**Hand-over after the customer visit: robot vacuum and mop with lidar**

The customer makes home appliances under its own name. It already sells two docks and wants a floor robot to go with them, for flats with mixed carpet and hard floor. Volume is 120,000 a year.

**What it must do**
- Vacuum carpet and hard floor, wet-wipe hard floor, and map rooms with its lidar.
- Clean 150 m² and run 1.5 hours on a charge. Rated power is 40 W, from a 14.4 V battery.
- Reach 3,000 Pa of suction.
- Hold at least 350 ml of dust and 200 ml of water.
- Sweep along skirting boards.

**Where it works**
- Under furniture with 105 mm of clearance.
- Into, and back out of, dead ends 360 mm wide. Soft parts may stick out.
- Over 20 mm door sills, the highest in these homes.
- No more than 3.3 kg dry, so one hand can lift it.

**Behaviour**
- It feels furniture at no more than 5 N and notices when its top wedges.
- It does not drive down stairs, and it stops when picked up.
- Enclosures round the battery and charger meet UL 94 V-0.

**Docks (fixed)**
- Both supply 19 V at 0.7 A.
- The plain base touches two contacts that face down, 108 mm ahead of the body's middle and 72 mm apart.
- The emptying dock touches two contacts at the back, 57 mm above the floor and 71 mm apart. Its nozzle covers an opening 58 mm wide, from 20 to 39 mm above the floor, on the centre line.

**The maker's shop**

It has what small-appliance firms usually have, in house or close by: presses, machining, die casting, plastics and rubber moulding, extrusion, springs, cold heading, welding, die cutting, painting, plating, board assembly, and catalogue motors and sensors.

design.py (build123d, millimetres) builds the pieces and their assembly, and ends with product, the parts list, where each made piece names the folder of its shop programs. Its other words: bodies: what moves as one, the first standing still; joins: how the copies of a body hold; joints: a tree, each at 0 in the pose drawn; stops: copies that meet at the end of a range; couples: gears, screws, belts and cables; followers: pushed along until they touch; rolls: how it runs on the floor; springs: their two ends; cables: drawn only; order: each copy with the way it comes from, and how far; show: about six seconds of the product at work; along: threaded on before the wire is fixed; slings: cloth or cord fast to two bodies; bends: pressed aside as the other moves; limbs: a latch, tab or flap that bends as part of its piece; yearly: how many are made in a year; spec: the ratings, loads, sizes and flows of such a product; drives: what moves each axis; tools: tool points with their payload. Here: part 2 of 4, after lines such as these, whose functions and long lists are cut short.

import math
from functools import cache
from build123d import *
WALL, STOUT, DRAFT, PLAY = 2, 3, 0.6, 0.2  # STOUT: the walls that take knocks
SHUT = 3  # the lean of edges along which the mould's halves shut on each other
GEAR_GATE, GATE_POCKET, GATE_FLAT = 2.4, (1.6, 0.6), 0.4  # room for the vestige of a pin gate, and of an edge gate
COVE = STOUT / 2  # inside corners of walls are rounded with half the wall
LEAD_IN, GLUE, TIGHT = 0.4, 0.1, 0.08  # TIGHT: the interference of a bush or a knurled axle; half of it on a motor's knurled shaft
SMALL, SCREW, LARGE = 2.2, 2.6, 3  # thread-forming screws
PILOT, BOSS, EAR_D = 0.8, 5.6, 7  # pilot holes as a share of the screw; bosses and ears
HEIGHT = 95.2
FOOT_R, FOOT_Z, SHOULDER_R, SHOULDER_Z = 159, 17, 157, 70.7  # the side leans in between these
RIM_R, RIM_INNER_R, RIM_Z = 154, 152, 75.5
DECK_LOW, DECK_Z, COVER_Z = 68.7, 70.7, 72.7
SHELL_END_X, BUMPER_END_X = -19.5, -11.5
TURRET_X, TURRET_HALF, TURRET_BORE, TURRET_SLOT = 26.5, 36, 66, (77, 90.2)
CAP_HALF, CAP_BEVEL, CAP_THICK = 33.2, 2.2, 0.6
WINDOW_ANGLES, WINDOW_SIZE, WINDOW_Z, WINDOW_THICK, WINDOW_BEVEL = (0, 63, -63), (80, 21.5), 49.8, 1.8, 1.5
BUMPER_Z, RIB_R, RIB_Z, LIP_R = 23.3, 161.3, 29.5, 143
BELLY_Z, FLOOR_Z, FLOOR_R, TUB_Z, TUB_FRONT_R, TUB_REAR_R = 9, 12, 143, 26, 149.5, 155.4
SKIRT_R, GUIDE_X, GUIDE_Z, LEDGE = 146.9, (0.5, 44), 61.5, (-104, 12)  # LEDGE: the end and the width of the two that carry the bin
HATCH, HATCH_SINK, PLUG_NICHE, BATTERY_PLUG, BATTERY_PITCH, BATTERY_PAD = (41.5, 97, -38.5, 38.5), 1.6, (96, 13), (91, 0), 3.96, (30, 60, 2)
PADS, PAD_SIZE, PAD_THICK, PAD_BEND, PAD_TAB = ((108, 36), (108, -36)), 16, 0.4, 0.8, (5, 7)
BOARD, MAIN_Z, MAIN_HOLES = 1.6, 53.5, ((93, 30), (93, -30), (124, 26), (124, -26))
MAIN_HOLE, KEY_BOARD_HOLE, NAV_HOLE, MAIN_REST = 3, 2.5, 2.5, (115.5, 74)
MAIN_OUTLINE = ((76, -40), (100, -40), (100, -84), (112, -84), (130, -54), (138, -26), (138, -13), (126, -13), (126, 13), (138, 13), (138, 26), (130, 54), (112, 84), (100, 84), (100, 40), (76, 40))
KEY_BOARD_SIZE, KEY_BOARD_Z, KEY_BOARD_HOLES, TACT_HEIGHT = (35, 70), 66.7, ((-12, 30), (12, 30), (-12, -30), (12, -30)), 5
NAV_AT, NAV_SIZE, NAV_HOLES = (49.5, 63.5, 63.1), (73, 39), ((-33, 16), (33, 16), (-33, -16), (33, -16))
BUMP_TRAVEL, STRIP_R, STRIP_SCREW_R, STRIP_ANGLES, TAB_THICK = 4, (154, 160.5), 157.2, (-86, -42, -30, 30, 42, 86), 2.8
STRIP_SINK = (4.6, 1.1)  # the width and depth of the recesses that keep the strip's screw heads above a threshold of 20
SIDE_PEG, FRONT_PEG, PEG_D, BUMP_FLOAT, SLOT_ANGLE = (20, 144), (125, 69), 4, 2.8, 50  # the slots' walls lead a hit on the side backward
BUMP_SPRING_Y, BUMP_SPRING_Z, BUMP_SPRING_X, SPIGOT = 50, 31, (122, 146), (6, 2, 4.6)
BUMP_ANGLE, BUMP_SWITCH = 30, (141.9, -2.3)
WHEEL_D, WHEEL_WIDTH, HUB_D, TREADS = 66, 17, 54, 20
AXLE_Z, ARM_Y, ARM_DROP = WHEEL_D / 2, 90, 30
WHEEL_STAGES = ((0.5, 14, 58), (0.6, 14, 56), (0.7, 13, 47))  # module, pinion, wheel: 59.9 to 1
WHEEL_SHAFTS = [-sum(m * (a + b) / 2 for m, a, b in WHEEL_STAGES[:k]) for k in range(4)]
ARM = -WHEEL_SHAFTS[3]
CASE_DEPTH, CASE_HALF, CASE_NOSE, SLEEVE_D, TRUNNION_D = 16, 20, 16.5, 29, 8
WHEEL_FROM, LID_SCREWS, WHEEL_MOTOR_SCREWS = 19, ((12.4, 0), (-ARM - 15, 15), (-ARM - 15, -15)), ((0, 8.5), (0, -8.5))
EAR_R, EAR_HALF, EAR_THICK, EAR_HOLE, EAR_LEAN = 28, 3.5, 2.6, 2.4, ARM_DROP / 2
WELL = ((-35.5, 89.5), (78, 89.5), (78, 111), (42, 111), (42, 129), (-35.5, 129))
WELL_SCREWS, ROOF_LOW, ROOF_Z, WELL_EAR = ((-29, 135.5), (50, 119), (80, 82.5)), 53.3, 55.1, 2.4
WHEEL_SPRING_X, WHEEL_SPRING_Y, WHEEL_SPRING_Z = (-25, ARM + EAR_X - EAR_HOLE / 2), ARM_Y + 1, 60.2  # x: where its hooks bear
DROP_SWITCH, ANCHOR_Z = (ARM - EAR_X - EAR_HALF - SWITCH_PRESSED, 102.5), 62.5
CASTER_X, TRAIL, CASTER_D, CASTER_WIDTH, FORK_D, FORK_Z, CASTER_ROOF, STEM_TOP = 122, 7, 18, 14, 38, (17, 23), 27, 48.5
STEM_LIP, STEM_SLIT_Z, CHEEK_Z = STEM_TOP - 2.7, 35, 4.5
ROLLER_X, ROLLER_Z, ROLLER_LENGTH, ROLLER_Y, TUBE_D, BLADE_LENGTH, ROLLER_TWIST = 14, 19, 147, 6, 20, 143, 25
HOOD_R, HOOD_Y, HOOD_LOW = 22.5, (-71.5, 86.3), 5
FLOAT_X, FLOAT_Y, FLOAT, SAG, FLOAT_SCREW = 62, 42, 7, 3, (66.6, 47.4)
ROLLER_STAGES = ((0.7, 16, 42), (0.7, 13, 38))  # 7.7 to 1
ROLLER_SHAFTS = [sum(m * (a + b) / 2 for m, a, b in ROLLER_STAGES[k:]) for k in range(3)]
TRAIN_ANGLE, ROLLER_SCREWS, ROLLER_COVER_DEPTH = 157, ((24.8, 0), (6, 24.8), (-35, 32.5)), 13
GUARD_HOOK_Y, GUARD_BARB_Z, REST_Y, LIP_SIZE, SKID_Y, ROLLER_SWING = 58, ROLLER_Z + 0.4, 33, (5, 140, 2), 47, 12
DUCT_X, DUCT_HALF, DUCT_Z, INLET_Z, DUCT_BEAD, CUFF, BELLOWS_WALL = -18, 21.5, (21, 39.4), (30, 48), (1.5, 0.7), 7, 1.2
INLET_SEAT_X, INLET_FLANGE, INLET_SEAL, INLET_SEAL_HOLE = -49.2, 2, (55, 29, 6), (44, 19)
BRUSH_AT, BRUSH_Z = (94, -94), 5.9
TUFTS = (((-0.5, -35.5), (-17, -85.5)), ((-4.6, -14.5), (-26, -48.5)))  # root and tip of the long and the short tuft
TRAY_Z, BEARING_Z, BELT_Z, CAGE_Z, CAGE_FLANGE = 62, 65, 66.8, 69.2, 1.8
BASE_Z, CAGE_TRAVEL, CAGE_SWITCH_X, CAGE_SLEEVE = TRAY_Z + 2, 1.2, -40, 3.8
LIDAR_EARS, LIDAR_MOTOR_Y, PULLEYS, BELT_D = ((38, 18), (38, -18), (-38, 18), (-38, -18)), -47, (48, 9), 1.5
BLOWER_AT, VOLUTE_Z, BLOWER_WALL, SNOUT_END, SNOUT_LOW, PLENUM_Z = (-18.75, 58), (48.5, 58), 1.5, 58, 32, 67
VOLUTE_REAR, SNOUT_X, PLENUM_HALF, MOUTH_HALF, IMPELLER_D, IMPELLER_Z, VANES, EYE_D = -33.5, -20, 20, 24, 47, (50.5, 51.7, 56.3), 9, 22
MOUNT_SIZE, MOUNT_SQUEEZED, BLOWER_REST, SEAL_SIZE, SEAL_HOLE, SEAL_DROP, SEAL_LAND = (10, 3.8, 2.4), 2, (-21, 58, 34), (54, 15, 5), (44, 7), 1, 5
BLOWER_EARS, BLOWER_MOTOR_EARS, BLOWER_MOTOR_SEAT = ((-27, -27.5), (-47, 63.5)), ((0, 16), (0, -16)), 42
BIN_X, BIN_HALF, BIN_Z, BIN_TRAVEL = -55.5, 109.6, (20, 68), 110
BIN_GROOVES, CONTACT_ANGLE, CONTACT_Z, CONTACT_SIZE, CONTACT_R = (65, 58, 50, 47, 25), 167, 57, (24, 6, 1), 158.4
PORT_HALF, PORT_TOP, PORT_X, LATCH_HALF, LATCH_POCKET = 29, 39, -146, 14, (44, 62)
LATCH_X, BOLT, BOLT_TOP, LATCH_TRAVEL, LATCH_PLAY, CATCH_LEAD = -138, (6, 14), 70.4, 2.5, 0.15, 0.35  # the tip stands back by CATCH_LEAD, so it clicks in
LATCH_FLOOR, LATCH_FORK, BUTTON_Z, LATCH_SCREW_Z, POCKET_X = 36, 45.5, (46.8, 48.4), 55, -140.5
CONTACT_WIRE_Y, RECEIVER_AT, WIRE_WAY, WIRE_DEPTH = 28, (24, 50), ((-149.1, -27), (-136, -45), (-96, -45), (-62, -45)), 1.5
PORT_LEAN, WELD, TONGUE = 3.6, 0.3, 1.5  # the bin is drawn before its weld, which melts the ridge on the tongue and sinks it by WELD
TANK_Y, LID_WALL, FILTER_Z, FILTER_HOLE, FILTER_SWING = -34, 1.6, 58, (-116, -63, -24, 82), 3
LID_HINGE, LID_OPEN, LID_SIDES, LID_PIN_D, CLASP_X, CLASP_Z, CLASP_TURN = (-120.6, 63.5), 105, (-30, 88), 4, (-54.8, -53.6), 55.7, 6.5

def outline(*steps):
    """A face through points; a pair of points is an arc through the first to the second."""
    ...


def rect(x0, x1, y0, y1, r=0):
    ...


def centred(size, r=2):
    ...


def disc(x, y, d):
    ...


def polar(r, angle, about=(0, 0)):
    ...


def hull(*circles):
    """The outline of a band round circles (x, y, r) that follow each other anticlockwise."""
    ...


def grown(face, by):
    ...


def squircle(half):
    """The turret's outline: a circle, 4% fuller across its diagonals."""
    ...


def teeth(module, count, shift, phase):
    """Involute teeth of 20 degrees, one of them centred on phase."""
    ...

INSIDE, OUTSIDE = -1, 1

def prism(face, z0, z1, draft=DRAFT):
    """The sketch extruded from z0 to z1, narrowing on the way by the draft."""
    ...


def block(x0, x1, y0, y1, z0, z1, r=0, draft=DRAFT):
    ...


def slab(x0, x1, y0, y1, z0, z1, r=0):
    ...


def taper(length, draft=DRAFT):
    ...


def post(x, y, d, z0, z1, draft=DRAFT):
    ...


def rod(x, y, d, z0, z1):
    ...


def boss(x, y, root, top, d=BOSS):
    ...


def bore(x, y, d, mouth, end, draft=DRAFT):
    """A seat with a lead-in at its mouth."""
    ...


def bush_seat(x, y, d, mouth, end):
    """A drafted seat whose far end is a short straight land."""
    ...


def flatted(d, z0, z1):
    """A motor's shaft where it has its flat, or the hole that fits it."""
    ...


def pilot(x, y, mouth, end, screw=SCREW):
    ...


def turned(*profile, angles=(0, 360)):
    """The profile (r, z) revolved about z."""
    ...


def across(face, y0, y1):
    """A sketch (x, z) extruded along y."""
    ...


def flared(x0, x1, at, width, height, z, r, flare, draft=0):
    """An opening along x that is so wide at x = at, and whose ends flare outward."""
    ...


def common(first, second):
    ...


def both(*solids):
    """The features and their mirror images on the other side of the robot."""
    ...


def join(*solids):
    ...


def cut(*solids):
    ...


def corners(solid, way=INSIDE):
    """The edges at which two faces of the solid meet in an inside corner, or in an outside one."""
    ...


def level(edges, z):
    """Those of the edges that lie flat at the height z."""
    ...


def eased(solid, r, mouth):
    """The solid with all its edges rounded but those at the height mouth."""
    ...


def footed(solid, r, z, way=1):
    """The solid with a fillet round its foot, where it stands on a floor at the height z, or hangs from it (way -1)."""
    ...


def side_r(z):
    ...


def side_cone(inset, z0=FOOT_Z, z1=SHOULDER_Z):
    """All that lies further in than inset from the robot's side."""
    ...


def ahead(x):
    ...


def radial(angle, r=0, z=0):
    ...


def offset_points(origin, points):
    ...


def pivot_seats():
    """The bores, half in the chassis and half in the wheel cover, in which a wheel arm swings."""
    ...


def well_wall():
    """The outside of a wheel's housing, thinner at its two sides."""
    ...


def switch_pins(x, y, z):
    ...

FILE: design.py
def make_turret_cage():
    top, low = HEIGHT - CAP_THICK - GLUE, CAGE_Z + CAGE_FLANGE
    knee = top - CAP_BEVEL
    with BuildPart() as cage:
        join(prism(squircle(TURRET_HALF), CAGE_Z, TURRET_SLOT[0] - 0.8, 1.2), prism(squircle(CAP_HALF + CAP_BEVEL), knee, low, -1.2), prism(squircle(CAP_HALF - 0.45), top, knee, -45))
        # A knock on the cap presses or tips it down on four springs: ears, the tab over the lidar's switch, and feet that stop it
        join(*[prism(hull((0.7 * x, 0.7 * y, 6), (x, y, 4)), CAGE_Z, low, 0) for x, y in LIDAR_EARS], prism(hull((-30, 0, 4), (CAGE_SWITCH_X, 0, 3)), CAGE_Z, low, 0),
             *[post(*polar(TURRET_BORE / 2 + 1.6, angle), 2.4, CAGE_Z, BASE_Z + CAGE_TRAVEL) for angle in range(45, 360, 90)])
        cut(eased(post(0, 0, TURRET_BORE, CAGE_Z, top - 1.8, 1.2), 2, CAGE_Z), *[rod(x, y, CAGE_SLEEVE + 0.5, CAGE_Z, low) for x, y in LIDAR_EARS])
        cut(*[Rot(0, 0, turn) * cage_window() for turn in range(0, 360, 90)])
    return cage.part


def cage_window():
    return flared(20, 70, 27.4, 49, TURRET_SLOT[1] - TURRET_SLOT[0] - 0.3, sum(TURRET_SLOT) / 2, 3, 35, 1)


def cap_form(under=0, depth=CAP_BEVEL):
    """The cap's top face, or the face so far under it."""
    return prism(squircle(CAP_HALF - under * math.tan(math.pi / 8)), -under, -depth, -45)


def make_turret_cap():
    with BuildPart() as cap:
        join(common(cap_form(depth=4), prism(squircle(CAP_HALF + CAP_BEVEL), -5, 1, 0)))
        cut(cap_form(CAP_THICK, 5), slab(-50, 50, -50, 50, -6, -CAP_BEVEL - 0.55))
    return cap.part


def window_cut(grow=0):
    return flared(145, 162, 152.6, WINDOW_SIZE[0] + 2 * grow, WINDOW_SIZE[1] + 2 * grow, WINDOW_Z, 6 + grow, 30)


def window_holes():
    """The openings behind the panes: the front one is drawn forward, the side ones sideways."""
    z0, z1 = WINDOW_Z - WINDOW_SIZE[1] / 2 + 2.5, WINDOW_Z + WINDOW_SIZE[1] / 2 - 2.5
    x0, x1 = (polar(SHOULDER_R, WINDOW_ANGLES[1] + s * 13)[0] for s in (1, -1))
    return [Plane.YZ * slab(-36, 36, z0, z1, 140, 170, 4), *both(across(rect(x0, x1, z0, z1, 4), 105, 170))]


BUMPER_KNEE, BUMPER_APEX = 69.8, 72.8  # where its inner face turns in under the lip, and where it meets it
BUMPER_INSIDE = ((LIP_R, DECK_Z + 0.1), (148, DECK_Z + 0.1), (RIM_INNER_R + 0.6, BUMPER_APEX), *[(side_r(z) - STOUT, z) for z in (BUMPER_KNEE, BUMPER_Z)])


def bumper_end_relief():
    """It chamfers the inner edge of each end, more toward the foot, so that this edge leans by SHUT."""
    x = BUMPER_END_X + taper(BUMPER_KNEE - BUMPER_Z)
    y = math.sqrt((side_r(BUMPER_KNEE) - STOUT) ** 2 - x**2) - 0.02
    back, front = polar(2, 160, (x, y)), polar(10, -20, (x, y))
    return prism(outline(back, front, (front[0], -front[1]), (back[0], -back[1])), BUMPER_KNEE, BUMPER_Z, -SHUT)


def make_bumper():
    with BuildPart() as bumper:
        ring = turned((side_r(BUMPER_Z), BUMPER_Z), (SHOULDER_R, SHOULDER_Z), (RIM_R, RIM_Z), (RIM_INNER_R, RIM_Z), ((148, 73.5), (LIP_R, COVER_Z)), *BUMPER_INSIDE, angles=(-100, 100))
        ring = ring.fillet(COVE, level(ring.edges(), BUMPER_APEX))
        rib = turned((FOOT_R - 1.5, BUMPER_Z), (RIB_R, BUMPER_Z), (RIB_R - 0.1, RIB_Z - 1.5), (RIB_R - 0.9, RIB_Z), (FOOT_R - 1.5, RIB_Z + 1), angles=(-100, 100))
        join(common(ring, block(BUMPER_END_X, 200, -200, 200, BUMPER_Z, 80)), common(rib, block(BUMPER_END_X + 1.5, 200, -200, 200, BUMPER_Z, 40, draft=35)))
        # Screw bosses, pockets for the springs, and two ribs that press the switches and then meet the skirt
        ribs = [radial(angle) * block(STRIP_SCREW_R - 2.2, 165, -2.2, 2.2, BUMPER_Z, SHOULDER_Z, draft=-DRAFT) for angle in STRIP_ANGLES]
        low, seat_x = TUB_Z + 0.5, BUMP_SPRING_X[1] + taper(BUMP_SPRING_Z + 3 - TUB_Z - 0.5)
        ribs += both(block(seat_x, 165, BUMP_SPRING_Y - 4, BUMP_SPRING_Y + 4, low, RIM_Z, draft=-DRAFT),
                     *[block(seat_x - deep, 165, BUMP_SPRING_Y + y - 0.6, BUMP_SPRING_Y + y + 0.6, low, RIM_Z, draft=-DRAFT) for y, deep in ((-4, 1.5), (4, 3))])
        stop = SKIRT_R + taper(DECK_Z - low) + BUMP_TRAVEL * math.cos(math.radians(BUMP_ANGLE))
        ribs += both(radial(BUMP_ANGLE) * block(stop, 165, -0.8, 0.8, low, RIM_Z, draft=-DRAFT))
        join(*[common(rib, side_cone(1).fuse(rod(0, 0, 2 * RIM_R, SHOULDER_Z, 73.1))) for rib in ribs])
        seat = window_cut(0.5).cut(side_cone(WINDOW_THICK + 0.1))
        cut(*[radial(angle) * seat for angle in WINDOW_ANGLES], *[pilot(*polar(STRIP_SCREW_R, angle), BUMPER_Z, BUMPER_Z + 5.3 + STRIP_SINK[1], SMALL) for angle in STRIP_ANGLES])
        side = max(bumper.faces(), key=lambda face: (len(face.inner_wires()) == len(WINDOW_ANGLES), face.area))
        chamfer([edge for wire in side.inner_wires() for edge in wire.edges()], WINDOW_BEVEL)
        cut(*window_holes(), bumper_end_relief())
    return bumper.part


def make_window():
    with BuildPart() as pane:
        join(common(window_cut(), side_cone(0.1)))
        cut(side_cone(WINDOW_THICK + 0.1))
    return pane.part


def bumper_slot():
    """The room of a peg: the bumper rests in its apex, and from there gives way backward, sideways and in yaw."""
    r, knee = PEG_D / 2 + 0.02, BUMP_FLOAT / math.tan(math.radians(SLOT_ANGLE))
    return hull((0, 0, r), (knee, -BUMP_FLOAT, r), (BUMP_TRAVEL + PLAY, -BUMP_FLOAT, r), (BUMP_TRAVEL + PLAY, BUMP_FLOAT, r), (knee, BUMP_FLOAT, r))


def make_bumper_strip():
    low, tab_low = BUMPER_Z - WALL, BUMPER_Z - TAB_THICK
    with BuildPart() as strip:
        ring = turned((STRIP_R[0], low), (STRIP_R[1], low), (STRIP_R[1], BUMPER_Z), (STRIP_R[0], BUMPER_Z), angles=(-100, 100))
        tabs = both(slab(SIDE_PEG[0] - 5.5, SIDE_PEG[0] + 9.5, SIDE_PEG[1] - 7.5, 170, tab_low, BUMPER_Z, 2), slab(FRONT_PEG[0] - 4.5, 170, FRONT_PEG[1] - 7, FRONT_PEG[1] + 7, tab_low, BUMPER_Z, 2))
        join(common(ring, ahead(BUMPER_END_X)), *[common(tab, rod(0, 0, 2 * STRIP_R[0] + 2, 0, 30)) for tab in tabs])
        cut(*[rod(*polar(STRIP_SCREW_R, angle), d, low, top) for angle in STRIP_ANGLES for d, top in ((SMALL + 0.2, BUMPER_Z), (STRIP_SINK[0], low + STRIP_SINK[1]))], *both(*[prism(Pos(*peg) * bumper_slot(), tab_low, BUMPER_Z, 0) for peg in (SIDE_PEG, FRONT_PEG)]))
    return strip.part


def make_charging_pad():
    half, outer = PAD_SIZE / 2, PAD_BEND + PAD_THICK
    centre = (half - outer, outer)
    tab = outline((centre[0], 0), (polar(outer, -45, centre), (half, outer)), (half, PAD_TAB[1]), (half - PAD_THICK, PAD_TAB[1]), (half - PAD_THICK, outer), (polar(PAD_BEND, -45, centre), (centre[0], PAD_THICK)))
    with BuildPart() as pad:
        join(slab(outer - half, half - outer, -half, half, 0, PAD_THICK, 1.5), *[Rot(0, 0, turn) * across(tab, -PAD_TAB[0] / 2, PAD_TAB[0] / 2) for turn in (0, 180)])
    return pad.part


def board(face, holes, d):
    with BuildPart() as plate:
        extrude(face, BOARD)
        cut(*[rod(x, y, d, 0, BOARD) for x, y in holes])
    return plate.part


def main_board_shape():
    face = outline(*MAIN_OUTLINE)
    return face.fillet_2d(1.5, face.vertices())


def make_main_board():
    pins = [disc(BATTERY_PLUG[0], BATTERY_PLUG[1] + k * BATTERY_PITCH, 1.7) for k in (-1, 0, 1)]
    return board(main_board_shape().cut(*pins), MAIN_HOLES, MAIN_HOLE)


def make_key_board():
    return board(centred(KEY_BOARD_SIZE), KEY_BOARD_HOLES, KEY_BOARD_HOLE)


def make_navigation_board():
    return board(centred(NAV_SIZE), NAV_HOLES, NAV_HOLE)


# Wheel modules. Their origin lies on the arm's pivot, at the motor's face; z points outward.
WHEEL_PINION_Z, CASE_GEARS = (2.3, 7), ((2.8, 5.8), (6.3, 10.1), (10.7, 15.5))  # the faces of the pinion and the three wheels
COLLAR_Z, AXLE_D, AXLE_ENDS, SEAT_D, SEAT_FROM, PIN_D, BUSH_D = 9.7, 5, (2.3, 33.5), 4.5, 25, 2, 8


def case_shape():
    corner = -ARM - 14
    return hull((0, 0, CASE_NOSE), (WHEEL_SHAFTS[1], 0, CASE_HALF), (corner, CASE_HALF - 6, 6), (corner, 6 - CASE_HALF, 6), (WHEEL_SHAFTS[1], 0, CASE_HALF))


def arm_ear():
    """The ear that stands up through the wheel cover."""
    return hull((*polar(CASE_NOSE - 4, 90 - EAR_LEAN), EAR_HALF), (*polar(EAR_R, 90 - EAR_LEAN), EAR_HALF))


@cache
def make_gear_case_right():
    with BuildPart() as case:
        join(prism(case_shape(), CASE_DEPTH, 0), prism(arm_ear(), 0, EAR_THICK, 0), footed(post(0, 0, SLEEVE_D, 0, -5.5), WALL / 4, 0, -1))
        lugs = [prism(hull((x, y, 2.4), (x + math.copysign(6, x), 1.4 * y, 7)), CASE_DEPTH, WALL, -DRAFT) for x, y in LID_SCREWS]
        cut(eased(prism(grown(case_shape(), -1.8), CASE_DEPTH, WALL).cut(*lugs), WALL / 2, CASE_DEPTH), post(0, 0, 25, -5.5, 0))
        join(*[boss(x, 0, WALL, low - PLAY, 5.2) for x, (low, _) in zip(WHEEL_SHAFTS[1:3], CASE_GEARS)], footed(boss(-ARM, 0, WALL, 6, BUSH_D + 3.4), WALL / 2, WALL))
        cut(rod(0, 0, 6.5, 0, WALL), *[rod(x, y, 3.3, 0, WALL) for x, y in WHEEL_MOTOR_SCREWS], *[pilot(x, y, CASE_DEPTH, CASE_DEPTH - 7, SMALL) for x, y in LID_SCREWS],
            *[post(x, 0, PIN_D + 0.02, 1, low - PLAY, -DRAFT) for x, (low, _) in zip(WHEEL_SHAFTS[1:3], CASE_GEARS)], bore(-ARM, 0, BUSH_D - TIGHT, 6, WALL, 0), rod(*polar(EAR_R, 90 - EAR_LEAN), EAR_HOLE, 0, EAR_THICK))
    return case.part


@cache
def make_gear_lid_right():
    top = CASE_DEPTH + WALL
    with BuildPart() as lid:
        join(prism(case_shape(), CASE_DEPTH, top, 0), prism(arm_ear(), CASE_DEPTH, top, 0), rod(0, 0, 12, top, top + 2.7), post(0, 0, TRUNNION_D, top, top + 6.5),
             post(-ARM, 0, BUSH_D + 4, top, CASE_DEPTH + 8), post(-ARM, 0, 27, top, top + 5), boss(WHEEL_SHAFTS[1], 0, CASE_DEPTH, CASE_GEARS[1][1] + 0.5, 5.2))
        cut(post(0, 0, 5, CASE_DEPTH, top + 4.5), post(-ARM, 0, 24, top + 5, top).cut(post(-ARM, 0, BUSH_D + 4, top, CASE_DEPTH + 8)), bush_seat(-ARM, 0, BUSH_D, CASE_DEPTH, CASE_DEPTH + 8),
            bore(WHEEL_SHAFTS[1], 0, PIN_D + 0.15, CASE_GEARS[1][1] + 0.5, top - 0.9), bore(WHEEL_SHAFTS[2], 0, PIN_D + 0.04, CASE_DEPTH, top - 0.9, 0), *[rod(x, y, SMALL + 0.2, CASE_DEPTH, top) for x, y in LID_SCREWS])
    return lid.part


def make_gear_case_left():
    return mirror(make_gear_case_right(), Plane.XZ)


def make_gear_lid_left():
    return mirror(make_gear_lid_right(), Plane.XZ)


def pinion_teeth(stage, z0, z1):
    """A pinion whose first tooth points to -x."""
    return prism(teeth(stage[0], stage[1], 0.3, 180), z0, z1, 0)


def wheel_teeth(stage, z0, z1):
    """A wheel with a gap toward +x."""
    return prism(teeth(stage[0], stage[2], -0.3, 180 / stage[2]), z0, z1, 0)


def dish(stage, hub, z0, z1):
    """The ring that is cored out of a wheel's face."""
    return rod(0, 0, stage[0] * (stage[2] - 3) - 4, z0, z1).cut(rod(0, 0, hub, z0, z1))


def make_wheel_pinion():
    with BuildPart() as pinion:
        join(pinion_teeth(WHEEL_STAGES[0], *WHEEL_PINION_Z))
        cut(flatted(2 - TIGHT / 2, *WHEEL_PINION_Z))
    return pinion.part


def gate_pocket(z):
    """The pocket beside a gear's bore in which its gate is sunk."""
    return post(GEAR_GATE, 0, GATE_POCKET[0], z, z - GATE_POCKET[1], 5)


def make_first_gear():
    (low, high), top = CASE_GEARS[0], CASE_GEARS[1][1] + 0.3
    with BuildPart() as gear:
        join(wheel_teeth(WHEEL_STAGES[0], low, high), pinion_teeth(WHEEL_STAGES[1], high, top))
        cut(post(0, 0, PIN_D + 0.28, low, top), dish(WHEEL_STAGES[0], 6.5, low, low + 1), gate_pocket(top))
    return gear.part


def make_second_gear():
    (low, high), top = CASE_GEARS[1], CASE_DEPTH - 0.25
    with BuildPart() as gear:
        join(wheel_teeth(WHEEL_STAGES[1], low, high), pinion_teeth(WHEEL_STAGES[2], high, top))
        cut(post(0, 0, PIN_D + 0.32, low, top), dish(WHEEL_STAGES[1], 6.5, low, low + 1.8), gate_pocket(top))
    return gear.part


def make_axle_gear():
    low, high = CASE_GEARS[2]
    with BuildPart() as gear:
        join(wheel_teeth(WHEEL_STAGES[2], low, high))
        cut(bore(0, 0, AXLE_D - TIGHT, low, high, 0), dish(WHEEL_STAGES[2], 10, low, low + 2.6))
    return gear.part


def axle_profile():
    r, seat, (low, high), face = AXLE_D / 2 - 0.02, SEAT_D / 2, AXLE_ENDS, CASE_GEARS[2][0]
    return [(0, low), (r - 0.3, low), (r, low + 0.3), (r, COLLAR_Z), (3.5, COLLAR_Z), (3.5, face), (r + 0.02, face), (r + 0.02, CASE_GEARS[2][1]), (r, CASE_GEARS[2][1] + 0.1),
            (r, SEAT_FROM - 0.5), (seat, SEAT_FROM), (seat, high - 0.4), (seat - 0.4, high), (0, high)]


def make_axle():  # knurled under the gear and the hub
    with BuildPart() as axle:
        join(turned(*axle_profile()))
    return axle.part


def make_wheel_hub():
    outer = WHEEL_FROM + WHEEL_WIDTH
    with BuildPart() as hub:
        join(post(0, 0, HUB_D, WHEEL_FROM, outer))
        cut(post(0, 0, HUB_D - 2 * STOUT, WHEEL_FROM, outer - STOUT))
        join(boss(0, 0, outer - STOUT, SEAT_FROM, 9), post(0, 0, 32.6, outer - STOUT, WHEEL_FROM + 2, 1.2).cut(post(0, 0, 28.4, WHEEL_FROM + 2, outer - STOUT, 1.2)),
             *[Rot(0, 0, turn) * block(3, HUB_D / 2 - 1, -1, 1, outer - STOUT, SEAT_FROM + 1) for turn in range(0, 360, 60)])
        cut(bore(0, 0, SEAT_D - TIGHT, SEAT_FROM, AXLE_ENDS[1], 0))
    return hub.part


def make_tyre():
    middle, half, r = WHEEL_FROM + WHEEL_WIDTH / 2, WHEEL_WIDTH / 2, WHEEL_D / 2
    with BuildPart() as tyre:
        join(post(0, 0, WHEEL_D, middle, middle + half), post(0, 0, WHEEL_D, middle, middle - half))
        cut(post(0, 0, HUB_D, WHEEL_FROM, WHEEL_FROM + WHEEL_WIDTH),
            *[Rot(0, 0, (k + 0.25 * s) * 360 / TREADS) * block(r - 1.6, r + 2, -1.7, 1.7, middle + s * half, middle) for k in range(TREADS) for s in (1, -1)])
    return tyre.part


def anchor_form():
    """The taper in which the spring's hook lies; the window under the hook continues its faces."""
    x, y = WHEEL_SPRING_X[0], WHEEL_SPRING_Y
    return block(x - 2, x + 2 * STOUT, y - 0.6, y + 1.1, ANCHOR_Z + WALL, ROOF_LOW - WALL / 2, draft=-SHUT)


def under_hook():
    return common(anchor_form(), block(-50, WHEEL_SPRING_X[0], 80, 100, ANCHOR_Z, AXLE_Z, draft=-2 * DRAFT))


@cache
def make_wheel_cover_left():
    well, (wheel_in, wheel_out) = outline(*WELL), (ARM_Y + WHEEL_FROM - 2.7, WELL[4][1])
    hood = lambda r, grow: common(across(disc(0, AXLE_Z, 2 * r), 80, 140), block(-40, 40, wheel_in - grow, wheel_out + grow, AXLE_Z, 70).cut(slab(-50, 50, 80, 140, 0, ROOF_LOW - 1 + grow / 2)))
    stop_x = ARM - (ROOF_Z - AXLE_Z) * math.tan(math.radians(EAR_LEAN)) - EAR_HALF / math.cos(math.radians(EAR_LEAN))
    anchor_x, anchor_y = WHEEL_SPRING_X[0] + STOUT, WHEEL_SPRING_Y
    with BuildPart() as cover:
        outside = prism(well_wall(), AXLE_Z, ROOF_Z).fuse(hood(WHEEL_D / 2 + 2.5, WALL))
        join(eased(outside.fillet(WALL / 2, corners(outside)), 1.5 * WALL, AXLE_Z))
        join(*[prism(hull((x, y, EAR_D / 2), (x + dx, y + dy, EAR_D / 2)), AXLE_Z, AXLE_Z + WELL_EAR, 0) for (x, y), (dx, dy) in zip(WELL_SCREWS, ((0, -4.5), (-3.5, -3.5), (-3, 4.5)))])
        cut(eased(prism(well, AXLE_Z, ROOF_LOW).fuse(hood(WHEEL_D / 2 + 1, 0)), WALL / 2, AXLE_Z), *pivot_seats(), *[rod(x, y, SCREW + 0.3, AXLE_Z, AXLE_Z + WELL_EAR) for x, y in WELL_SCREWS])
        # The pad that the arm bears on, the spring's hook on its foot, the switch's pins, and the slots whose ends stop the drop
        join(slab(-10, 0, ARM_Y + 4, ARM_Y + 15.5, AXLE_Z + CASE_HALF, ROOF_LOW), *switch_pins(*DROP_SWITCH, ROOF_Z),
             common(anchor_form(), block(-50, anchor_x + 0.15, 80, 100, ROOF_LOW, 70)),
             block(anchor_x - 2.7, anchor_x, anchor_y - 2.8, anchor_y + 5.5, ROOF_LOW, WHEEL_SPRING_Z - 0.8))
        cut(under_hook(),
            slab(stop_x, ARM + 11.2, ARM_Y - 0.25, ARM_Y + EAR_THICK + 0.6, ROOF_LOW - WALL / 2, ROOF_Z), slab(stop_x - 0.3, ARM + 11.2, ARM_Y + CASE_DEPTH - 0.6, ARM_Y + CASE_DEPTH + 2.6, ROOF_LOW, ROOF_Z))
    return cover.part


def make_wheel_cover_right():
    return mirror(make_wheel_cover_left(), Plane.XZ)


# Caster. Its origin lies on the floor under the swivel.
CHEEK_Y = CASTER_WIDTH / 2 + 0.3


def caster_pin_holes():
    return [across(disc(-TRAIL, CASTER_D / 2, PIN_D - 0.05), -CHEEK_Y - 3, CHEEK_Y + 3), across(disc(-TRAIL, CASTER_D / 2, PIN_D + 0.4), CHEEK_Y + 3, 50)]


def make_caster_fork():
    low, high = FORK_Z
    with BuildPart() as fork:
        join(post(0, 0, FORK_D, low, high), post(0, 0, 9, high, CASTER_ROOF))
        cut(eased(post(0, 0, FORK_D - 3.2, low, high - WALL), WALL / 2, low))
        # The cheeks slope, and lead a threshold's edge under the roller
        side = across(outline((-14, low), (-11, CHEEK_Z), (2, CHEEK_Z), (14, low), (25, low), (25, high), (-25, high), (-25, low)), -20, 20)
        join(*[common(common(cheek, side), rod(0, 0, FORK_D - 1, 0, high)) for cheek in both(footed(block(-25, 25, CHEEK_Y - 0.1, CHEEK_Y + 2.6, high - WALL, CHEEK_Z), WALL / 2, high - WALL, -1))])
        cut(bore(0, 0, 4.25, high - WALL, CASTER_ROOF), *caster_pin_holes())
    return fork.part


def make_caster_roller():
    r, half = CASTER_D / 2, CASTER_WIDTH / 2
    side = [(1.12, 0), (1.2, half), (3, half), (3.1, 1), (r - 2.6, 1), (r - 2.8, half), (r - 1.2, half)]
    with BuildPart() as roller:
        join(turned(*side, ((r, 0), (r - 1.2, -half)), *[(x, -z) for x, z in side[-2:0:-1]]))
    return roller.part


def stem_profile():
    head, low, high = FORK_Z[1] - WALL - PLAY, STEM_LIP - 1.2, STEM_LIP + 0.6
    return [(0, head - 1.5), (3.2, head - 1.5), (3.5, head - 1.2), (3.5, head), (2, head), (2, low), (1.6, low), (1.6, high), (2, high), (2, STEM_TOP - 0.3), (1.7, STEM_TOP), (0, STEM_TOP)]


def make_caster_stem():
    with BuildPart() as stem:
        join(turned(*stem_profile()))
    return stem.part


# Roller unit
def roller_chamber(r=HOOD_R - WALL):
    return across(disc(ROLLER_X, ROLLER_Z, 2 * r), -100, 100)


def duct():
    return Plane.YZ * block(-DUCT_HALF, DUCT_HALF, *DUCT_Z, DUCT_X - 0.1, ROLLER_X - 3, WALL / 2)

def make_roller_frame():
    (right, left), x, z = HOOD_Y, ROLLER_X, ROLLER_Z
    inner, (front, top) = HOOD_R - WALL, offset_points((ROLLER_X, ROLLER_Z), ROLLER_SCREWS[:2])
    cap_y, reach, (bead, high) = ROLLER_Y + ROLLER_LENGTH / 2 + 1.2, HOOD_R + 1, DUCT_BEAD
    ledge = outline((x - reach, z), (x - reach, z - 1.3), (x - reach + 1.5, z - 2.8), (x + reach - 1.5, z - 2.8), (x + reach, z - 1.3), (x + reach, z))  # for the guard's hooks
    with BuildPart() as frame:
        join(common(roller_chamber(HOOD_R), block(x - 30, x + 30, right - 2, left, z, 50)), block(x - HOOD_R, x + HOOD_R, right - 2, left, z, HOOD_LOW),
             block(DUCT_X, x, -DUCT_HALF - WALL, DUCT_HALF + WALL, z, z + HOOD_R - 0.1),
             *[block(DUCT_X, DUCT_X + bead + 0.3, -DUCT_HALF - WALL - high, DUCT_HALF + WALL + high, z, edge) for edge in (z + HOOD_R - 0.1 + high, z - high)],
             across(disc(*front, BOSS), right - 2, right + 8), block(top[0] - 2.6, top[0] + 2.6, right - 2, right + 8, top[1] - 7, top[1] + 2.6),
             *both(slab(x + inner, FLOAT_X + 3, FLOAT_Y - 1.8, FLOAT_Y + 1.8, z - 2.9, z + 2.9), across(disc(FLOAT_X, z, 4), FLOAT_Y, FLOAT_Y + 6)),
             *both(across(ledge, GUARD_HOOK_Y - 5, GUARD_HOOK_Y + 5)), slab(DUCT_X, x - inner, REST_Y - 3, REST_Y + 3, z, z + 2.5))
        cut(common(roller_chamber(), block(x - 30, x + 30, -90, left - 1.8, z, 50)), block(x - inner, x + inner, -90, left - 1.8, z, HOOD_LOW, draft=-DRAFT),
            duct(), slab(-50, 100, -100, right, 0, 60))
        # Slot for the bearing cap
        ribs = [block(x + dx - 1, x + dx + 1, cap_y, left - 1, z + HOOD_R, low) for dx, low in ((-10, HOOD_LOW), (10, HOOD_LOW), (0, z + 9.1))]
        join(*[common(rib, roller_chamber(HOOD_R - 1)) for rib in ribs])
        cut(*[Plane.XZ * pilot(*at, -right, -right - 6.5) for at in (front, top)])
    return frame.part


# The roller's drive has its origin on the roller's axis, at the frame's right end; z points outward.
TRAIN = [polar(reach, TRAIN_ANGLE) for reach in ROLLER_SHAFTS]
ROLLER_MOTOR_SCREWS = [polar(8, TRAIN_ANGLE + s * 90, TRAIN[0]) for s in (1, -1)]
ROLLER_PINION_Z, IDLER_Z, DRIVE_HUB_D, DRIVE_SQUARE = (7.3, 12), (2.3, 7.9, 11.9), 8, 5.8


def train_shape(grow=0):
    return hull((*TRAIN[2], 14.3 + grow), (*TRAIN[1], 15.9 + grow), (*TRAIN[0], 11.4 + grow), (*TRAIN[1], 15.9 + grow))


def train_ears():
    return [prism(hull((x, y, 3.2), (*anchor, 5)), 0, WALL, 0) for (x, y), anchor in zip(ROLLER_SCREWS, ((11, 0), (0, 11), (-30, 20)))]


def make_roller_gear_plate():
    end = outline((-HOOD_R, HOOD_LOW - ROLLER_Z), (HOOD_R, HOOD_LOW - ROLLER_Z), (HOOD_R, 0), ((0, HOOD_R), (-HOOD_R, 0)))
    with BuildPart() as plate:
        join(prism(train_shape(1.7), 0, WALL, 0), prism(end, 0, WALL, 0), *train_ears(), rod(0, 0, 13.4, 0, -2.6), rod(*TRAIN[1], 4.4, 0, -0.9), boss(*ROLLER_SCREWS[2], 0, -4.5, 5.2))
        cut(bush_seat(0, 0, 11, WALL, -2.6), rod(*TRAIN[1], PIN_D - 0.02, 0, WALL), rod(*TRAIN[0], 10.1, 0, WALL), *[rod(x, y, 2.8, 0, WALL) for x, y in ROLLER_MOTOR_SCREWS],
            *[rod(x, y, SCREW + 0.3, 0, WALL) for x, y in ROLLER_SCREWS[:2]], pilot(*ROLLER_SCREWS[2], WALL, -4.5))
    return plate.part


def make_roller_gear_cover():
    inside = ROLLER_COVER_DEPTH
    with BuildPart() as cover:
        join(prism(train_shape(1.7), WALL, inside + 1.8), *[Pos(0, 0, WALL) * ear for ear in train_ears()])
        cut(eased(prism(train_shape(), WALL, inside), 0.9, WALL), *[rod(x, y, SCREW + 0.3, 0, 5) for x, y in ROLLER_SCREWS])
        join(boss(0, 0, inside, IDLER_Z[1] - 0.3, 4), rod(*TRAIN[1], 5.5, inside, IDLER_Z[2] + PLAY))
        cut(bore(*TRAIN[1], PIN_D + 0.04, IDLER_Z[2] + PLAY, inside + 1, 0))
    return cover.part


def make_roller_pinion():
    with BuildPart() as pinion:
        join(pinion_teeth(ROLLER_STAGES[0], *ROLLER_PINION_Z))
        cut(flatted(2.3 - TIGHT / 2, *ROLLER_PINION_Z))
    return pinion.part


def make_roller_idler():
    low, step, high = IDLER_Z
    with BuildPart() as gear:
        join(pinion_teeth(ROLLER_STAGES[1], low, step), wheel_teeth(ROLLER_STAGES[0], step, high))
        cut(post(0, 0, PIN_D + 0.32, high, low), dish(ROLLER_STAGES[0], 6.5, high, high - 2))
    return gear.part


def make_roller_gear():
    low, high, half = IDLER_Z[0], IDLER_Z[1] - 0.5, DRIVE_SQUARE / 2
    with BuildPart() as gear:
        join(wheel_teeth(ROLLER_STAGES[1], low, high), post(0, 0, DRIVE_HUB_D - 0.05, low, -3.6), slab(-half, half, -half, half, -3.6, -6.5, 0.4))
        # The square's nose tapers, so that the roller swings off it
        join(block(-half, half, -half, half, -6.5, -10, 1, ROLLER_SWING + 1))
        cut(post(0, 0, 2.8, high, -7.5), dish(ROLLER_STAGES[1], 8, high, high - 2.8))
    return gear.part


# The roller has its origin in its middle; z points to its driven end.
ROLLER_END, ROLLER_BORE, CHANNEL_R, STRIP_LENGTH, CHEVRON_STEPS = ROLLER_LENGTH / 2, TUBE_D - 2 * STOUT, 13.8, BLADE_LENGTH - 4, 3


def make_roller_tube():
    with BuildPart() as tube:
        Cylinder(TUBE_D / 2, ROLLER_LENGTH)
        Cylinder(ROLLER_BORE / 2, ROLLER_LENGTH, mode=Mode.SUBTRACT)
    return tube.part


def chevron(face, length=BLADE_LENGTH):
    """The sketch swept along the roller in a V."""
    rise, turn = length / 2 / CHEVRON_STEPS, ROLLER_TWIST * length / BLADE_LENGTH / CHEVRON_STEPS
    step = Solid.extrude_linear_with_rotation(face, (0, 0, 0), (0, 0, rise), turn)
    half = step.fuse(*[Pos(0, 0, k * rise) * Rot(0, 0, k * turn) * step for k in range(1, CHEVRON_STEPS)])
    return half.fuse(half.mirror(Plane.XY))


def strip_section():
    """A bristle strip: its dovetail foot, and the bristles, which reach the floor."""
    root, lip, tip = TUBE_D / 2 + 1.2, CHANNEL_R + 0.2, math.sqrt(ROLLER_Z**2 - 1.4**2)
    return outline((root, -2), (CHANNEL_R - 1, -1.2), (lip, -1.2), (tip, -1.4), (tip, 1.4), (lip, 1.2), (CHANNEL_R - 1, 1.2), (root, 2))


def make_roller_blades():  # between the blades run three channels with closed ends, in which the bristle strips are keyed
    root, tip = TUBE_D / 2 + 0.6, ROLLER_Z - 0.01
    blade, rail = outline((root, -0.9), (tip, -0.5), (tip, 0.5), (root, 0.9)), outline((root - 0.6, -3.8), (CHANNEL_R, -2.8), (CHANNEL_R, 2.8), (root - 0.6, 3.8))
    with BuildPart() as sleeve:
        Cylinder(TUBE_D / 2 + 1.1, ROLLER_LENGTH - 2)
        join(*[Rot(0, 0, turn) * chevron(blade) for turn in range(0, 360, 120)], *[Rot(0, 0, turn) * chevron(rail) for turn in range(60, 360, 120)])
        cut(*[Rot(0, 0, turn) * chevron(strip_section(), STRIP_LENGTH) for turn in range(60, 360, 120)])
        Cylinder(TUBE_D / 2 - 0.25, ROLLER_LENGTH, mode=Mode.SUBTRACT)
    return sleeve.part


def make_bristle_strip():
    with BuildPart() as strip:
        join(chevron(strip_section(), STRIP_LENGTH))
    return strip.part


def make_drive_plug():
    face, half = ROLLER_END - 0.3, DRIVE_SQUARE / 2 + 0.17
    with BuildPart() as plug:
        join(post(0, 0, ROLLER_BORE - 2 * GLUE, face, face - 10))
        cut(block(-half, half, -half, half, face, face - 8.5))
    return plug.part


def make_idle_plug():
    face = 4.5 - ROLLER_END
    with BuildPart() as plug:
        join(post(0, 0, ROLLER_BORE - 2 * GLUE, face, face + 10), rod(0, 0, 5.4, face, face - 1), post(0, 0, 4.08, face - 1, face - 5))
        cut(post(0, 0, ROLLER_BORE - 3.4, face + 10, face + WALL))
    return plug.part


def make_bearing_cap():
    inner, low = -ROLLER_END - 1.5, HOOD_LOW - ROLLER_Z
    with BuildPart() as cap:
        join(prism(outline((-9, low), (9, low), (9, 0), ((0, 9), (-9, 0))), inner, inner - 2.8, 0), post(0, 0, 13, inner, inner + 5.2))
        cut(bore(0, 0, 9.02, inner + 5.2, inner + 1), rod(0, 0, 7, inner + 1, inner))
    return cap.part


GUARD_HOOKS = [Pos(ROLLER_X, s * GUARD_HOOK_Y) * Rot(0, 0, turn) for s in (1, -1) for turn in (0, 180)]
HOOK_FACE = HOOD_R + 1.1


def hook_form():
    """What a hook of the guard and the window under its barb are cut from: their sides lean by SHUT."""
    return block(HOOK_FACE - 2.3, HOOK_FACE + 5, -4.4, 4.4, HOOD_LOW - WALL, GUARD_BARB_Z + 5, draft=SHUT)


def under_barbs(top):
    return [place * common(hook_form(), slab(0, HOOK_FACE, -10, 10, HOOD_LOW - WALL, top)) for place in GUARD_HOOKS]


def skid_side():
    """A skid ahead of the guard, on which a threshold lifts the roller frame."""
    x, low = ROLLER_X + HOOD_R + 2.9, HOOD_LOW - WALL
    return [(x - 2.4, low), (x, low), (x + 6.6, BELLY_Z + 0.8), (x + 6.5, BELLY_Z + 1.5), (x + 4, BELLY_Z + 1.5), (x - 2.4, HOOD_LOW)]


def skids(side):
    """The side's outline (x, z) between the leaning flanks of each skid."""
    return both(common(across(outline(*side), 0, 100), block(0, 60, SKID_Y - 2, SKID_Y + 2, HOOD_LOW - WALL, FLOOR_Z, draft=SHUT)))


def make_roller_guard():  # its barbs slope both ways: it is pushed on and pulled off
    x, low, half = ROLLER_X, HOOD_LOW - WALL, HOOD_R + 2.9
    face, z = HOOK_FACE, GUARD_BARB_Z
    hook = outline((face, low), (half, low), (half - 0.4, z + 4), (half - 0.9, z + 4), (face - 0.7, z + 0.4), (face - 0.7, z), (face - 0.2, z - 0.35))
    hook = common(across(hook, -8, 8), hook_form())
    with BuildPart() as guard:
        join(slab(x - half, x + half, HOOD_Y[0] + PLAY, HOOD_Y[1], low, HOOD_LOW, 2))
        cut(slab(x - 14, x + 17, HOOD_Y[0] + 0.7 + WALL, HOOD_Y[1] - 8, low, HOOD_LOW, 2), *under_barbs(HOOD_LOW))
        join(*[place * hook for place in GUARD_HOOKS], *skids(skid_side()))
    return guard.part


def make_guard_lip():
    with BuildPart() as lip:
        join(prism(centred(LIP_SIZE, 1), 0, LIP_SIZE[2], 0))
    return lip.part


def bellows_form(wall):
    """The inside of the bellows, or what lies so far outside it."""
    start, end = ROLLER_Z + HOOD_R / 2 - 0.05, sum(INLET_Z) / 2
    bead, high = DUCT_BEAD
    rows = [(DUCT_X + CUFF, 0, 0), (DUCT_X + bead + 1, 0, 0), (DUCT_X + bead, high, 0), (DUCT_X, high, 0), (DUCT_X - 2, 0, 0)]
    rows += [(DUCT_X - 7, 2, 0.1), (DUCT_X - 12, 0, 0.3), (DUCT_X - 17, 2, 0.5), (DUCT_X - 22, 0, 0.7), (DUCT_X - 27, 2, 0.9), (DUCT_X - 30, 0, 1), (INLET_SEAT_X - INLET_FLANGE, 0, 1)]
    sections = []
    for x, fold, rise in rows:
        y, z, high = DUCT_HALF + WALL - 0.25 + fold + wall, start + rise * (end - start), HOOD_R / 2 - 0.15 + fold + wall
        sections.append(Plane.YZ.offset(x) * rect(-y, y, z - high, z + high).outer_wire())
    return Solid.make_loft(sections, ruled=True)


def make_bellows():
    with BuildPart() as bellows:
        join(bellows_form(BELLOWS_WALL), Plane.YZ * slab(-DUCT_HALF - 6, DUCT_HALF + 6, INLET_Z[0] - 6, INLET_Z[1] + 6, INLET_SEAT_X - INLET_FLANGE, INLET_SEAT_X, 2))
        cut(bellows_form(0))
    return bellows.part


def make_cable_tie():  # it draws the bellows' cuff down behind the duct's bead
    y, x = DUCT_HALF + WALL + BELLOWS_WALL - 0.4, DUCT_X + CUFF - 3.5
    low, high = ROLLER_Z - BELLOWS_WALL + 0.25, ROLLER_Z + HOOD_R + BELLOWS_WALL - 0.35
    with BuildPart() as tie:
        join(Plane.YZ * slab(-y - 1, y + 1, low - 1, high + 1, x, x + 2.5, 1.5), Plane.YZ * slab(-2.5, 2.5, high + 0.5, high + 3.6, x - 1.1, x + 3.6, 0.5))
        cut(Plane.YZ * slab(-y, y, low, high, x, x + 2.5, 0.5))
    return tie.part


# Side brush, about its own axis
def brush_arm():
    """One curved arm, with the short sleeve beside it."""
    short = TUFTS[1][0]
    arm = outline((4.6, -3), ((5.6, -19), (2.1, -37)), (-3.3, -35.2), ((0.2, -19), (-1, -5)))
    return [arm, hull((0, -7, 2.6), (short[0] + 1.3, short[1] + 2, 2.6))]


def tuft(root, tip):
    """Bristles that stand 5 deep in their sleeve and bend down to the floor."""
    length, way = math.dist(root, tip), math.degrees(math.atan2(tip[1] - root[1], tip[0] - root[0]))
    side = outline((-5, BRUSH_Z - 1.1), (3, BRUSH_Z - 1.1), (length - 0.3, 0), (length, 3), (3, BRUSH_Z + 1.1), (-5, BRUSH_Z + 1.1))
    return Pos(*root) * Rot(0, 0, way) * across(side, -1.7, 1.7)


def make_long_tuft():
    with BuildPart() as bristles:
        join(tuft(*TUFTS[0]))
    return bristles.part


def make_short_tuft():
    with BuildPart() as bristles:
        join(tuft(*TUFTS[1]))
    return bristles.part


BRUSH_HUB_Z = (BRUSH_Z - 2.8, BRUSH_Z + 2.7)


def brush_hub_form():
    """A boss with four lugs that key it into the soft arms."""
    return rod(0, 0, 10, *BRUSH_HUB_Z).fuse(*[Rot(0, 0, turn) * slab(-8, 8, -1.5, 1.5, BRUSH_Z - 0.9, BRUSH_Z + 0.9) for turn in (0, 90)])


def make_brush_hub():  # the hexagon drives it, so that the screw takes no torque
    low, high = BRUSH_HUB_Z
    with BuildPart() as hub:
        join(brush_hub_form())
        cut(prism(Face(Wire.make_polygon([polar(3.6, k * 60) for k in range(6)])), high, BRUSH_Z + 0.4, 0), rod(0, 0, SMALL + 0.2, low, high), rod(0, 0, 4.8, low, BRUSH_Z - 1))
    return hub.part


def make_side_brush():
    low, high = BRUSH_Z - 2.2, BRUSH_Z + 2.2
    with BuildPart() as brush:
        join(rod(0, 0, 20, *BRUSH_HUB_Z), *[Rot(0, 0, turn) * prism(face, low, high, 0) for face in brush_arm() for turn in (0, 180)])
        cut(*[Rot(0, 0, turn) * tuft(*ends) for ends in TUFTS for turn in (0, 180)], brush_hub_form())
    return brush.part


# Blower, about the impeller's axis
def volute_shape(inset=0, end=SNOUT_END):
    """A four-centre spiral with a straight snout."""
    r, x0, x1 = -VOLUTE_REAR - 1 - inset, VOLUTE_REAR + inset, SNOUT_X - inset
    tongue = (x1, 1 + math.sqrt((r - 6) ** 2 - (x1 - 1) ** 2))
    return outline((x0, end), (x0, 1), (polar(r, 225, (-1, 1)), (-1, 1 - r)), (polar(r - 2, 315, (-1, -1)), (r - 3, -1)), (polar(r - 4, 45, (1, -1)), (1, r - 5)), (polar(r - 6, 115, (1, 1)), tongue), (x1, end))


def behind_mouth():
    """All that lies behind the snout's mouth, which leans by SHUT."""
    return block(-100, 100, -100, SNOUT_END, VOLUTE_Z[1], 20, draft=SHUT)


def make_volute():
    (low, high), wall = VOLUTE_Z, BLOWER_WALL
    # The end of the scroll and the snout are three times as deep, beside the motor
    deep = lambda inset, end: common(prism(volute_shape(inset, end), high, SNOUT_LOW + inset), block(-50, SNOUT_X - inset, inset - 18, 70, high, 20))
    with BuildPart() as volute:
        join(*[common(part, behind_mouth()) for part in (prism(volute_shape(0, SNOUT_END + 1), high, low), deep(0, SNOUT_END + 1))])
        cut(prism(volute_shape(wall, SNOUT_END + 2), high, low + wall), deep(wall, SNOUT_END + 2))
        fillet(corners(volute.part), wall / 2)
        join(block(VOLUTE_REAR, VOLUTE_REAR + wall, -MOUTH_HALF - 1, MOUTH_HALF + 1, high, high - SEAL_LAND))  # a flat land backs the seal where the scroll curves away
        fillet(volute.edges(Select.NEW).filter_by(GeomType.BSPLINE), wall / 4)
        join(*[boss(x, y, low, BLOWER_MOTOR_SEAT, 4.8) for x, y in BLOWER_MOTOR_EARS])
        cut(rod(0, 0, 8.2, low, low + wall), *[pilot(x, y, BLOWER_MOTOR_SEAT, low - 0.3, SMALL) for x, y in BLOWER_MOTOR_EARS])
        cut(*[rod(s * 15, 0, 3, low, low + wall) for s in (1, -1)])  # they draw cooling air over the motor
    return volute.part


def plenum_shape(inset=0, mouth=VOLUTE_REAR):
    half, wide = PLENUM_HALF - inset, PLENUM_HALF - inset + (MOUTH_HALF - PLENUM_HALF) * mouth / VOLUTE_REAR
    return outline((mouth, wide), (mouth, -wide), (0, -half), ((half, 0), (0, half)))


def make_blower_lid():
    low, wall = VOLUTE_Z[1], BLOWER_WALL
    with BuildPart() as lid:
        join(prism(volute_shape(), low, low + wall, 0), prism(plenum_shape(-1), low, low + wall, 0), common(footed(prism(plenum_shape(), low, PLENUM_Z), wall / 2, low + wall), ahead(VOLUTE_REAR)),
             prism(volute_shape(wall + 0.1), low, low - 0.5, 0).cut(prism(volute_shape(wall + 1.1, SNOUT_END + 1), low, low - 1, 0), slab(SNOUT_X - 5, SNOUT_X + 4, 0, 16, 0, low)),
             *[prism(hull((x, y, EAR_D / 2), (x + dx, y + dy, EAR_D / 2)), low, low + wall, 0) for (x, y), (dx, dy) in zip(BLOWER_EARS, ((11, 10), (18, -5.5)))])
        cut(eased(prism(plenum_shape(wall, VOLUTE_REAR - 1), PLENUM_Z, low + wall), wall / 2, PLENUM_Z), rod(0, 0, EYE_D, low, low + wall), *[rod(x, y, MOUNT_SIZE[1] + PLAY, low, low + wall) for x, y in BLOWER_EARS])
    return lid.part


def make_inlet_cover():
    with BuildPart() as cover:
        join(prism(plenum_shape(), PLENUM_Z, PLENUM_Z + 1.4, 0), prism(plenum_shape(BLOWER_WALL + 0.1, VOLUTE_REAR + 6), PLENUM_Z, PLENUM_Z - 0.5, 0))
    return cover.part


def make_impeller():  # its vanes centre the shroud without play; the welded rotor is balanced on its motor, by nicks in the shroud's rim, before the lid goes on
    low, floor, top = IMPELLER_Z
    inner, outer = EYE_D / 2 - 1, IMPELLER_D / 2 - 1 + taper(top - floor)
    vane = outline(polar(inner, 0), (polar(17, 32), polar(outer, 52)), polar(outer, 56.5), (polar(17, 38), polar(inner, 11)))
    with BuildPart() as impeller:
        join(rod(0, 0, IMPELLER_D, low, floor), post(0, 0, 7, floor, top, 12), *[Rot(0, 0, 360 * k / VANES) * prism(vane, floor, top) for k in range(VANES)])
        cut(flatted(3 - TIGHT / 2, low, top))
    return impeller.part


def make_impeller_shroud():
    top = IMPELLER_Z[2]
    with BuildPart() as shroud:
        join(rod(0, 0, IMPELLER_D, top - 0.5, top + 1.1), rod(0, 0, EYE_D - 0.8, top, top + 2.9))
        cut(rod(0, 0, EYE_D - 3, top, top + 2.9), rod(0, 0, IMPELLER_D - 2, top - 0.5, top))
    return shroud.part


def make_blower_mount():
    with BuildPart() as mount:
        join(rod(0, 0, MOUNT_SIZE[0], 0, MOUNT_SIZE[2]))
        cut(rod(0, 0, MOUNT_SIZE[1], 0, MOUNT_SIZE[2]))
    return mount.part


def make_inlet_seal():
    with BuildPart() as seal:
        join(prism(centred(INLET_SEAL), 0, INLET_SEAL[2], 0))
        cut(prism(centred(INLET_SEAL_HOLE), 0, INLET_SEAL[2], 0))
    return seal.part


def make_blower_seal():
    with BuildPart() as seal:
        join(prism(Pos(0, SEAL_DROP) * centred(SEAL_SIZE), 0, SEAL_SIZE[2], 0))
        cut(prism(centred(SEAL_HOLE), 0, SEAL_SIZE[2], 0))
    return seal.part


# Bin, tank and mop
def bin_form(inset, top):
    return common(side_cone(inset, BIN_Z[0], top), block(-200, BIN_X - inset, inset - BIN_HALF, BIN_HALF - inset, BIN_Z[0], top))


def front_corners(solid):
    """The two upright edges of the bin that go first into its bay."""
    return corners(solid, OUTSIDE).filter_by(lambda edge: abs((edge % 0.5).Z) > 0.9 and edge.center().X > BIN_X - 1)


def weld_line(half, z0, z1, draft=DRAFT, r=0):
    """A band along the bin's rim and the tank's wall, so wide on each side of the weld; r rounds its inside corners."""
    plan = lambda inset, y0=-BIN_HALF, y1=BIN_HALF: (disc(0, 0, 2 * (side_r(BIN_Z[0]) - inset)) & rect(-200, BIN_X - inset, max(y0, inset - BIN_HALF), min(y1, BIN_HALF - inset))).faces()[0]
    rim, wall = STOUT - TONGUE / 2, TANK_Y + STOUT / 2 - TONGUE / 2
    rooms = plan(rim + half, y0=wall + half), plan(rim + half, y1=wall - half)
    return prism(plan(rim - half), z0, z1, draft).cut(*[prism(room.fillet_2d(r, room.vertices()) if r else room, z0, z1, -draft) for room in rooms])


def bin_walls(root, edge):
    """The tank's wall, and the dry shaft round the emptying port."""
    return [block(*sides, edge, root, draft=-DRAFT) for sides in ((-170, BIN_X, TANK_Y - STOUT / 2, TANK_Y + STOUT / 2), (PORT_X, PORT_X + WALL, TANK_Y, -TANK_Y), (-170, PORT_X + WALL, -TANK_Y - 1, 1 - TANK_Y))]


def bin_rear_windows():
    """The emptying port, the latch's pocket, and the holes for the contacts' wires."""
    return [Plane.YZ * part for part in (slab(-PORT_HALF, PORT_HALF, BIN_Z[0], PORT_TOP, -170, PORT_X - 3), slab(4 - PORT_HALF, PORT_HALF - 4, BIN_Z[0] + 2.5, PORT_TOP - 5, -170, PORT_X + 3, 2),
                                         block(-LATCH_HALF, LATCH_HALF, *LATCH_POCKET, -160, POCKET_X), *[post(s * CONTACT_WIRE_Y, CONTACT_Z, 2.2, -162, -150) for s in (1, -1)])]


def bin_inlet():
    return Plane.YZ * slab(-DUCT_HALF, DUCT_HALF, *INLET_Z, BIN_X - STOUT - 1.1, BIN_X + 40, 2)


def bolt_form(grow, end):
    """The latch's bolt below the bin's top, or the well that guides it."""
    return block(LATCH_X - BOLT[0] / 2 - grow, LATCH_X + BOLT[0] / 2 + grow, -BOLT[1] / 2 - grow, BOLT[1] / 2 + grow, BIN_Z[1], end)


LID_BAY_X = LID_HINGE[0] - (BIN_Z[1] - LID_HINGE[1]) * math.tan(math.radians(LID_OPEN / 2))  # the open lid leans on this edge
LID_BEARING = LID_PIN_D / 2 + 1.9  # from the hinge to the outside of its bearings and to their screws
LID_WASHERS, LID_WASHER_Z = [(LID_HINGE[0] + LID_BEARING, y + math.copysign(3.8, y)) for y in LID_SIDES], LID_HINGE[1] + LID_PIN_D / 2 + PLAY
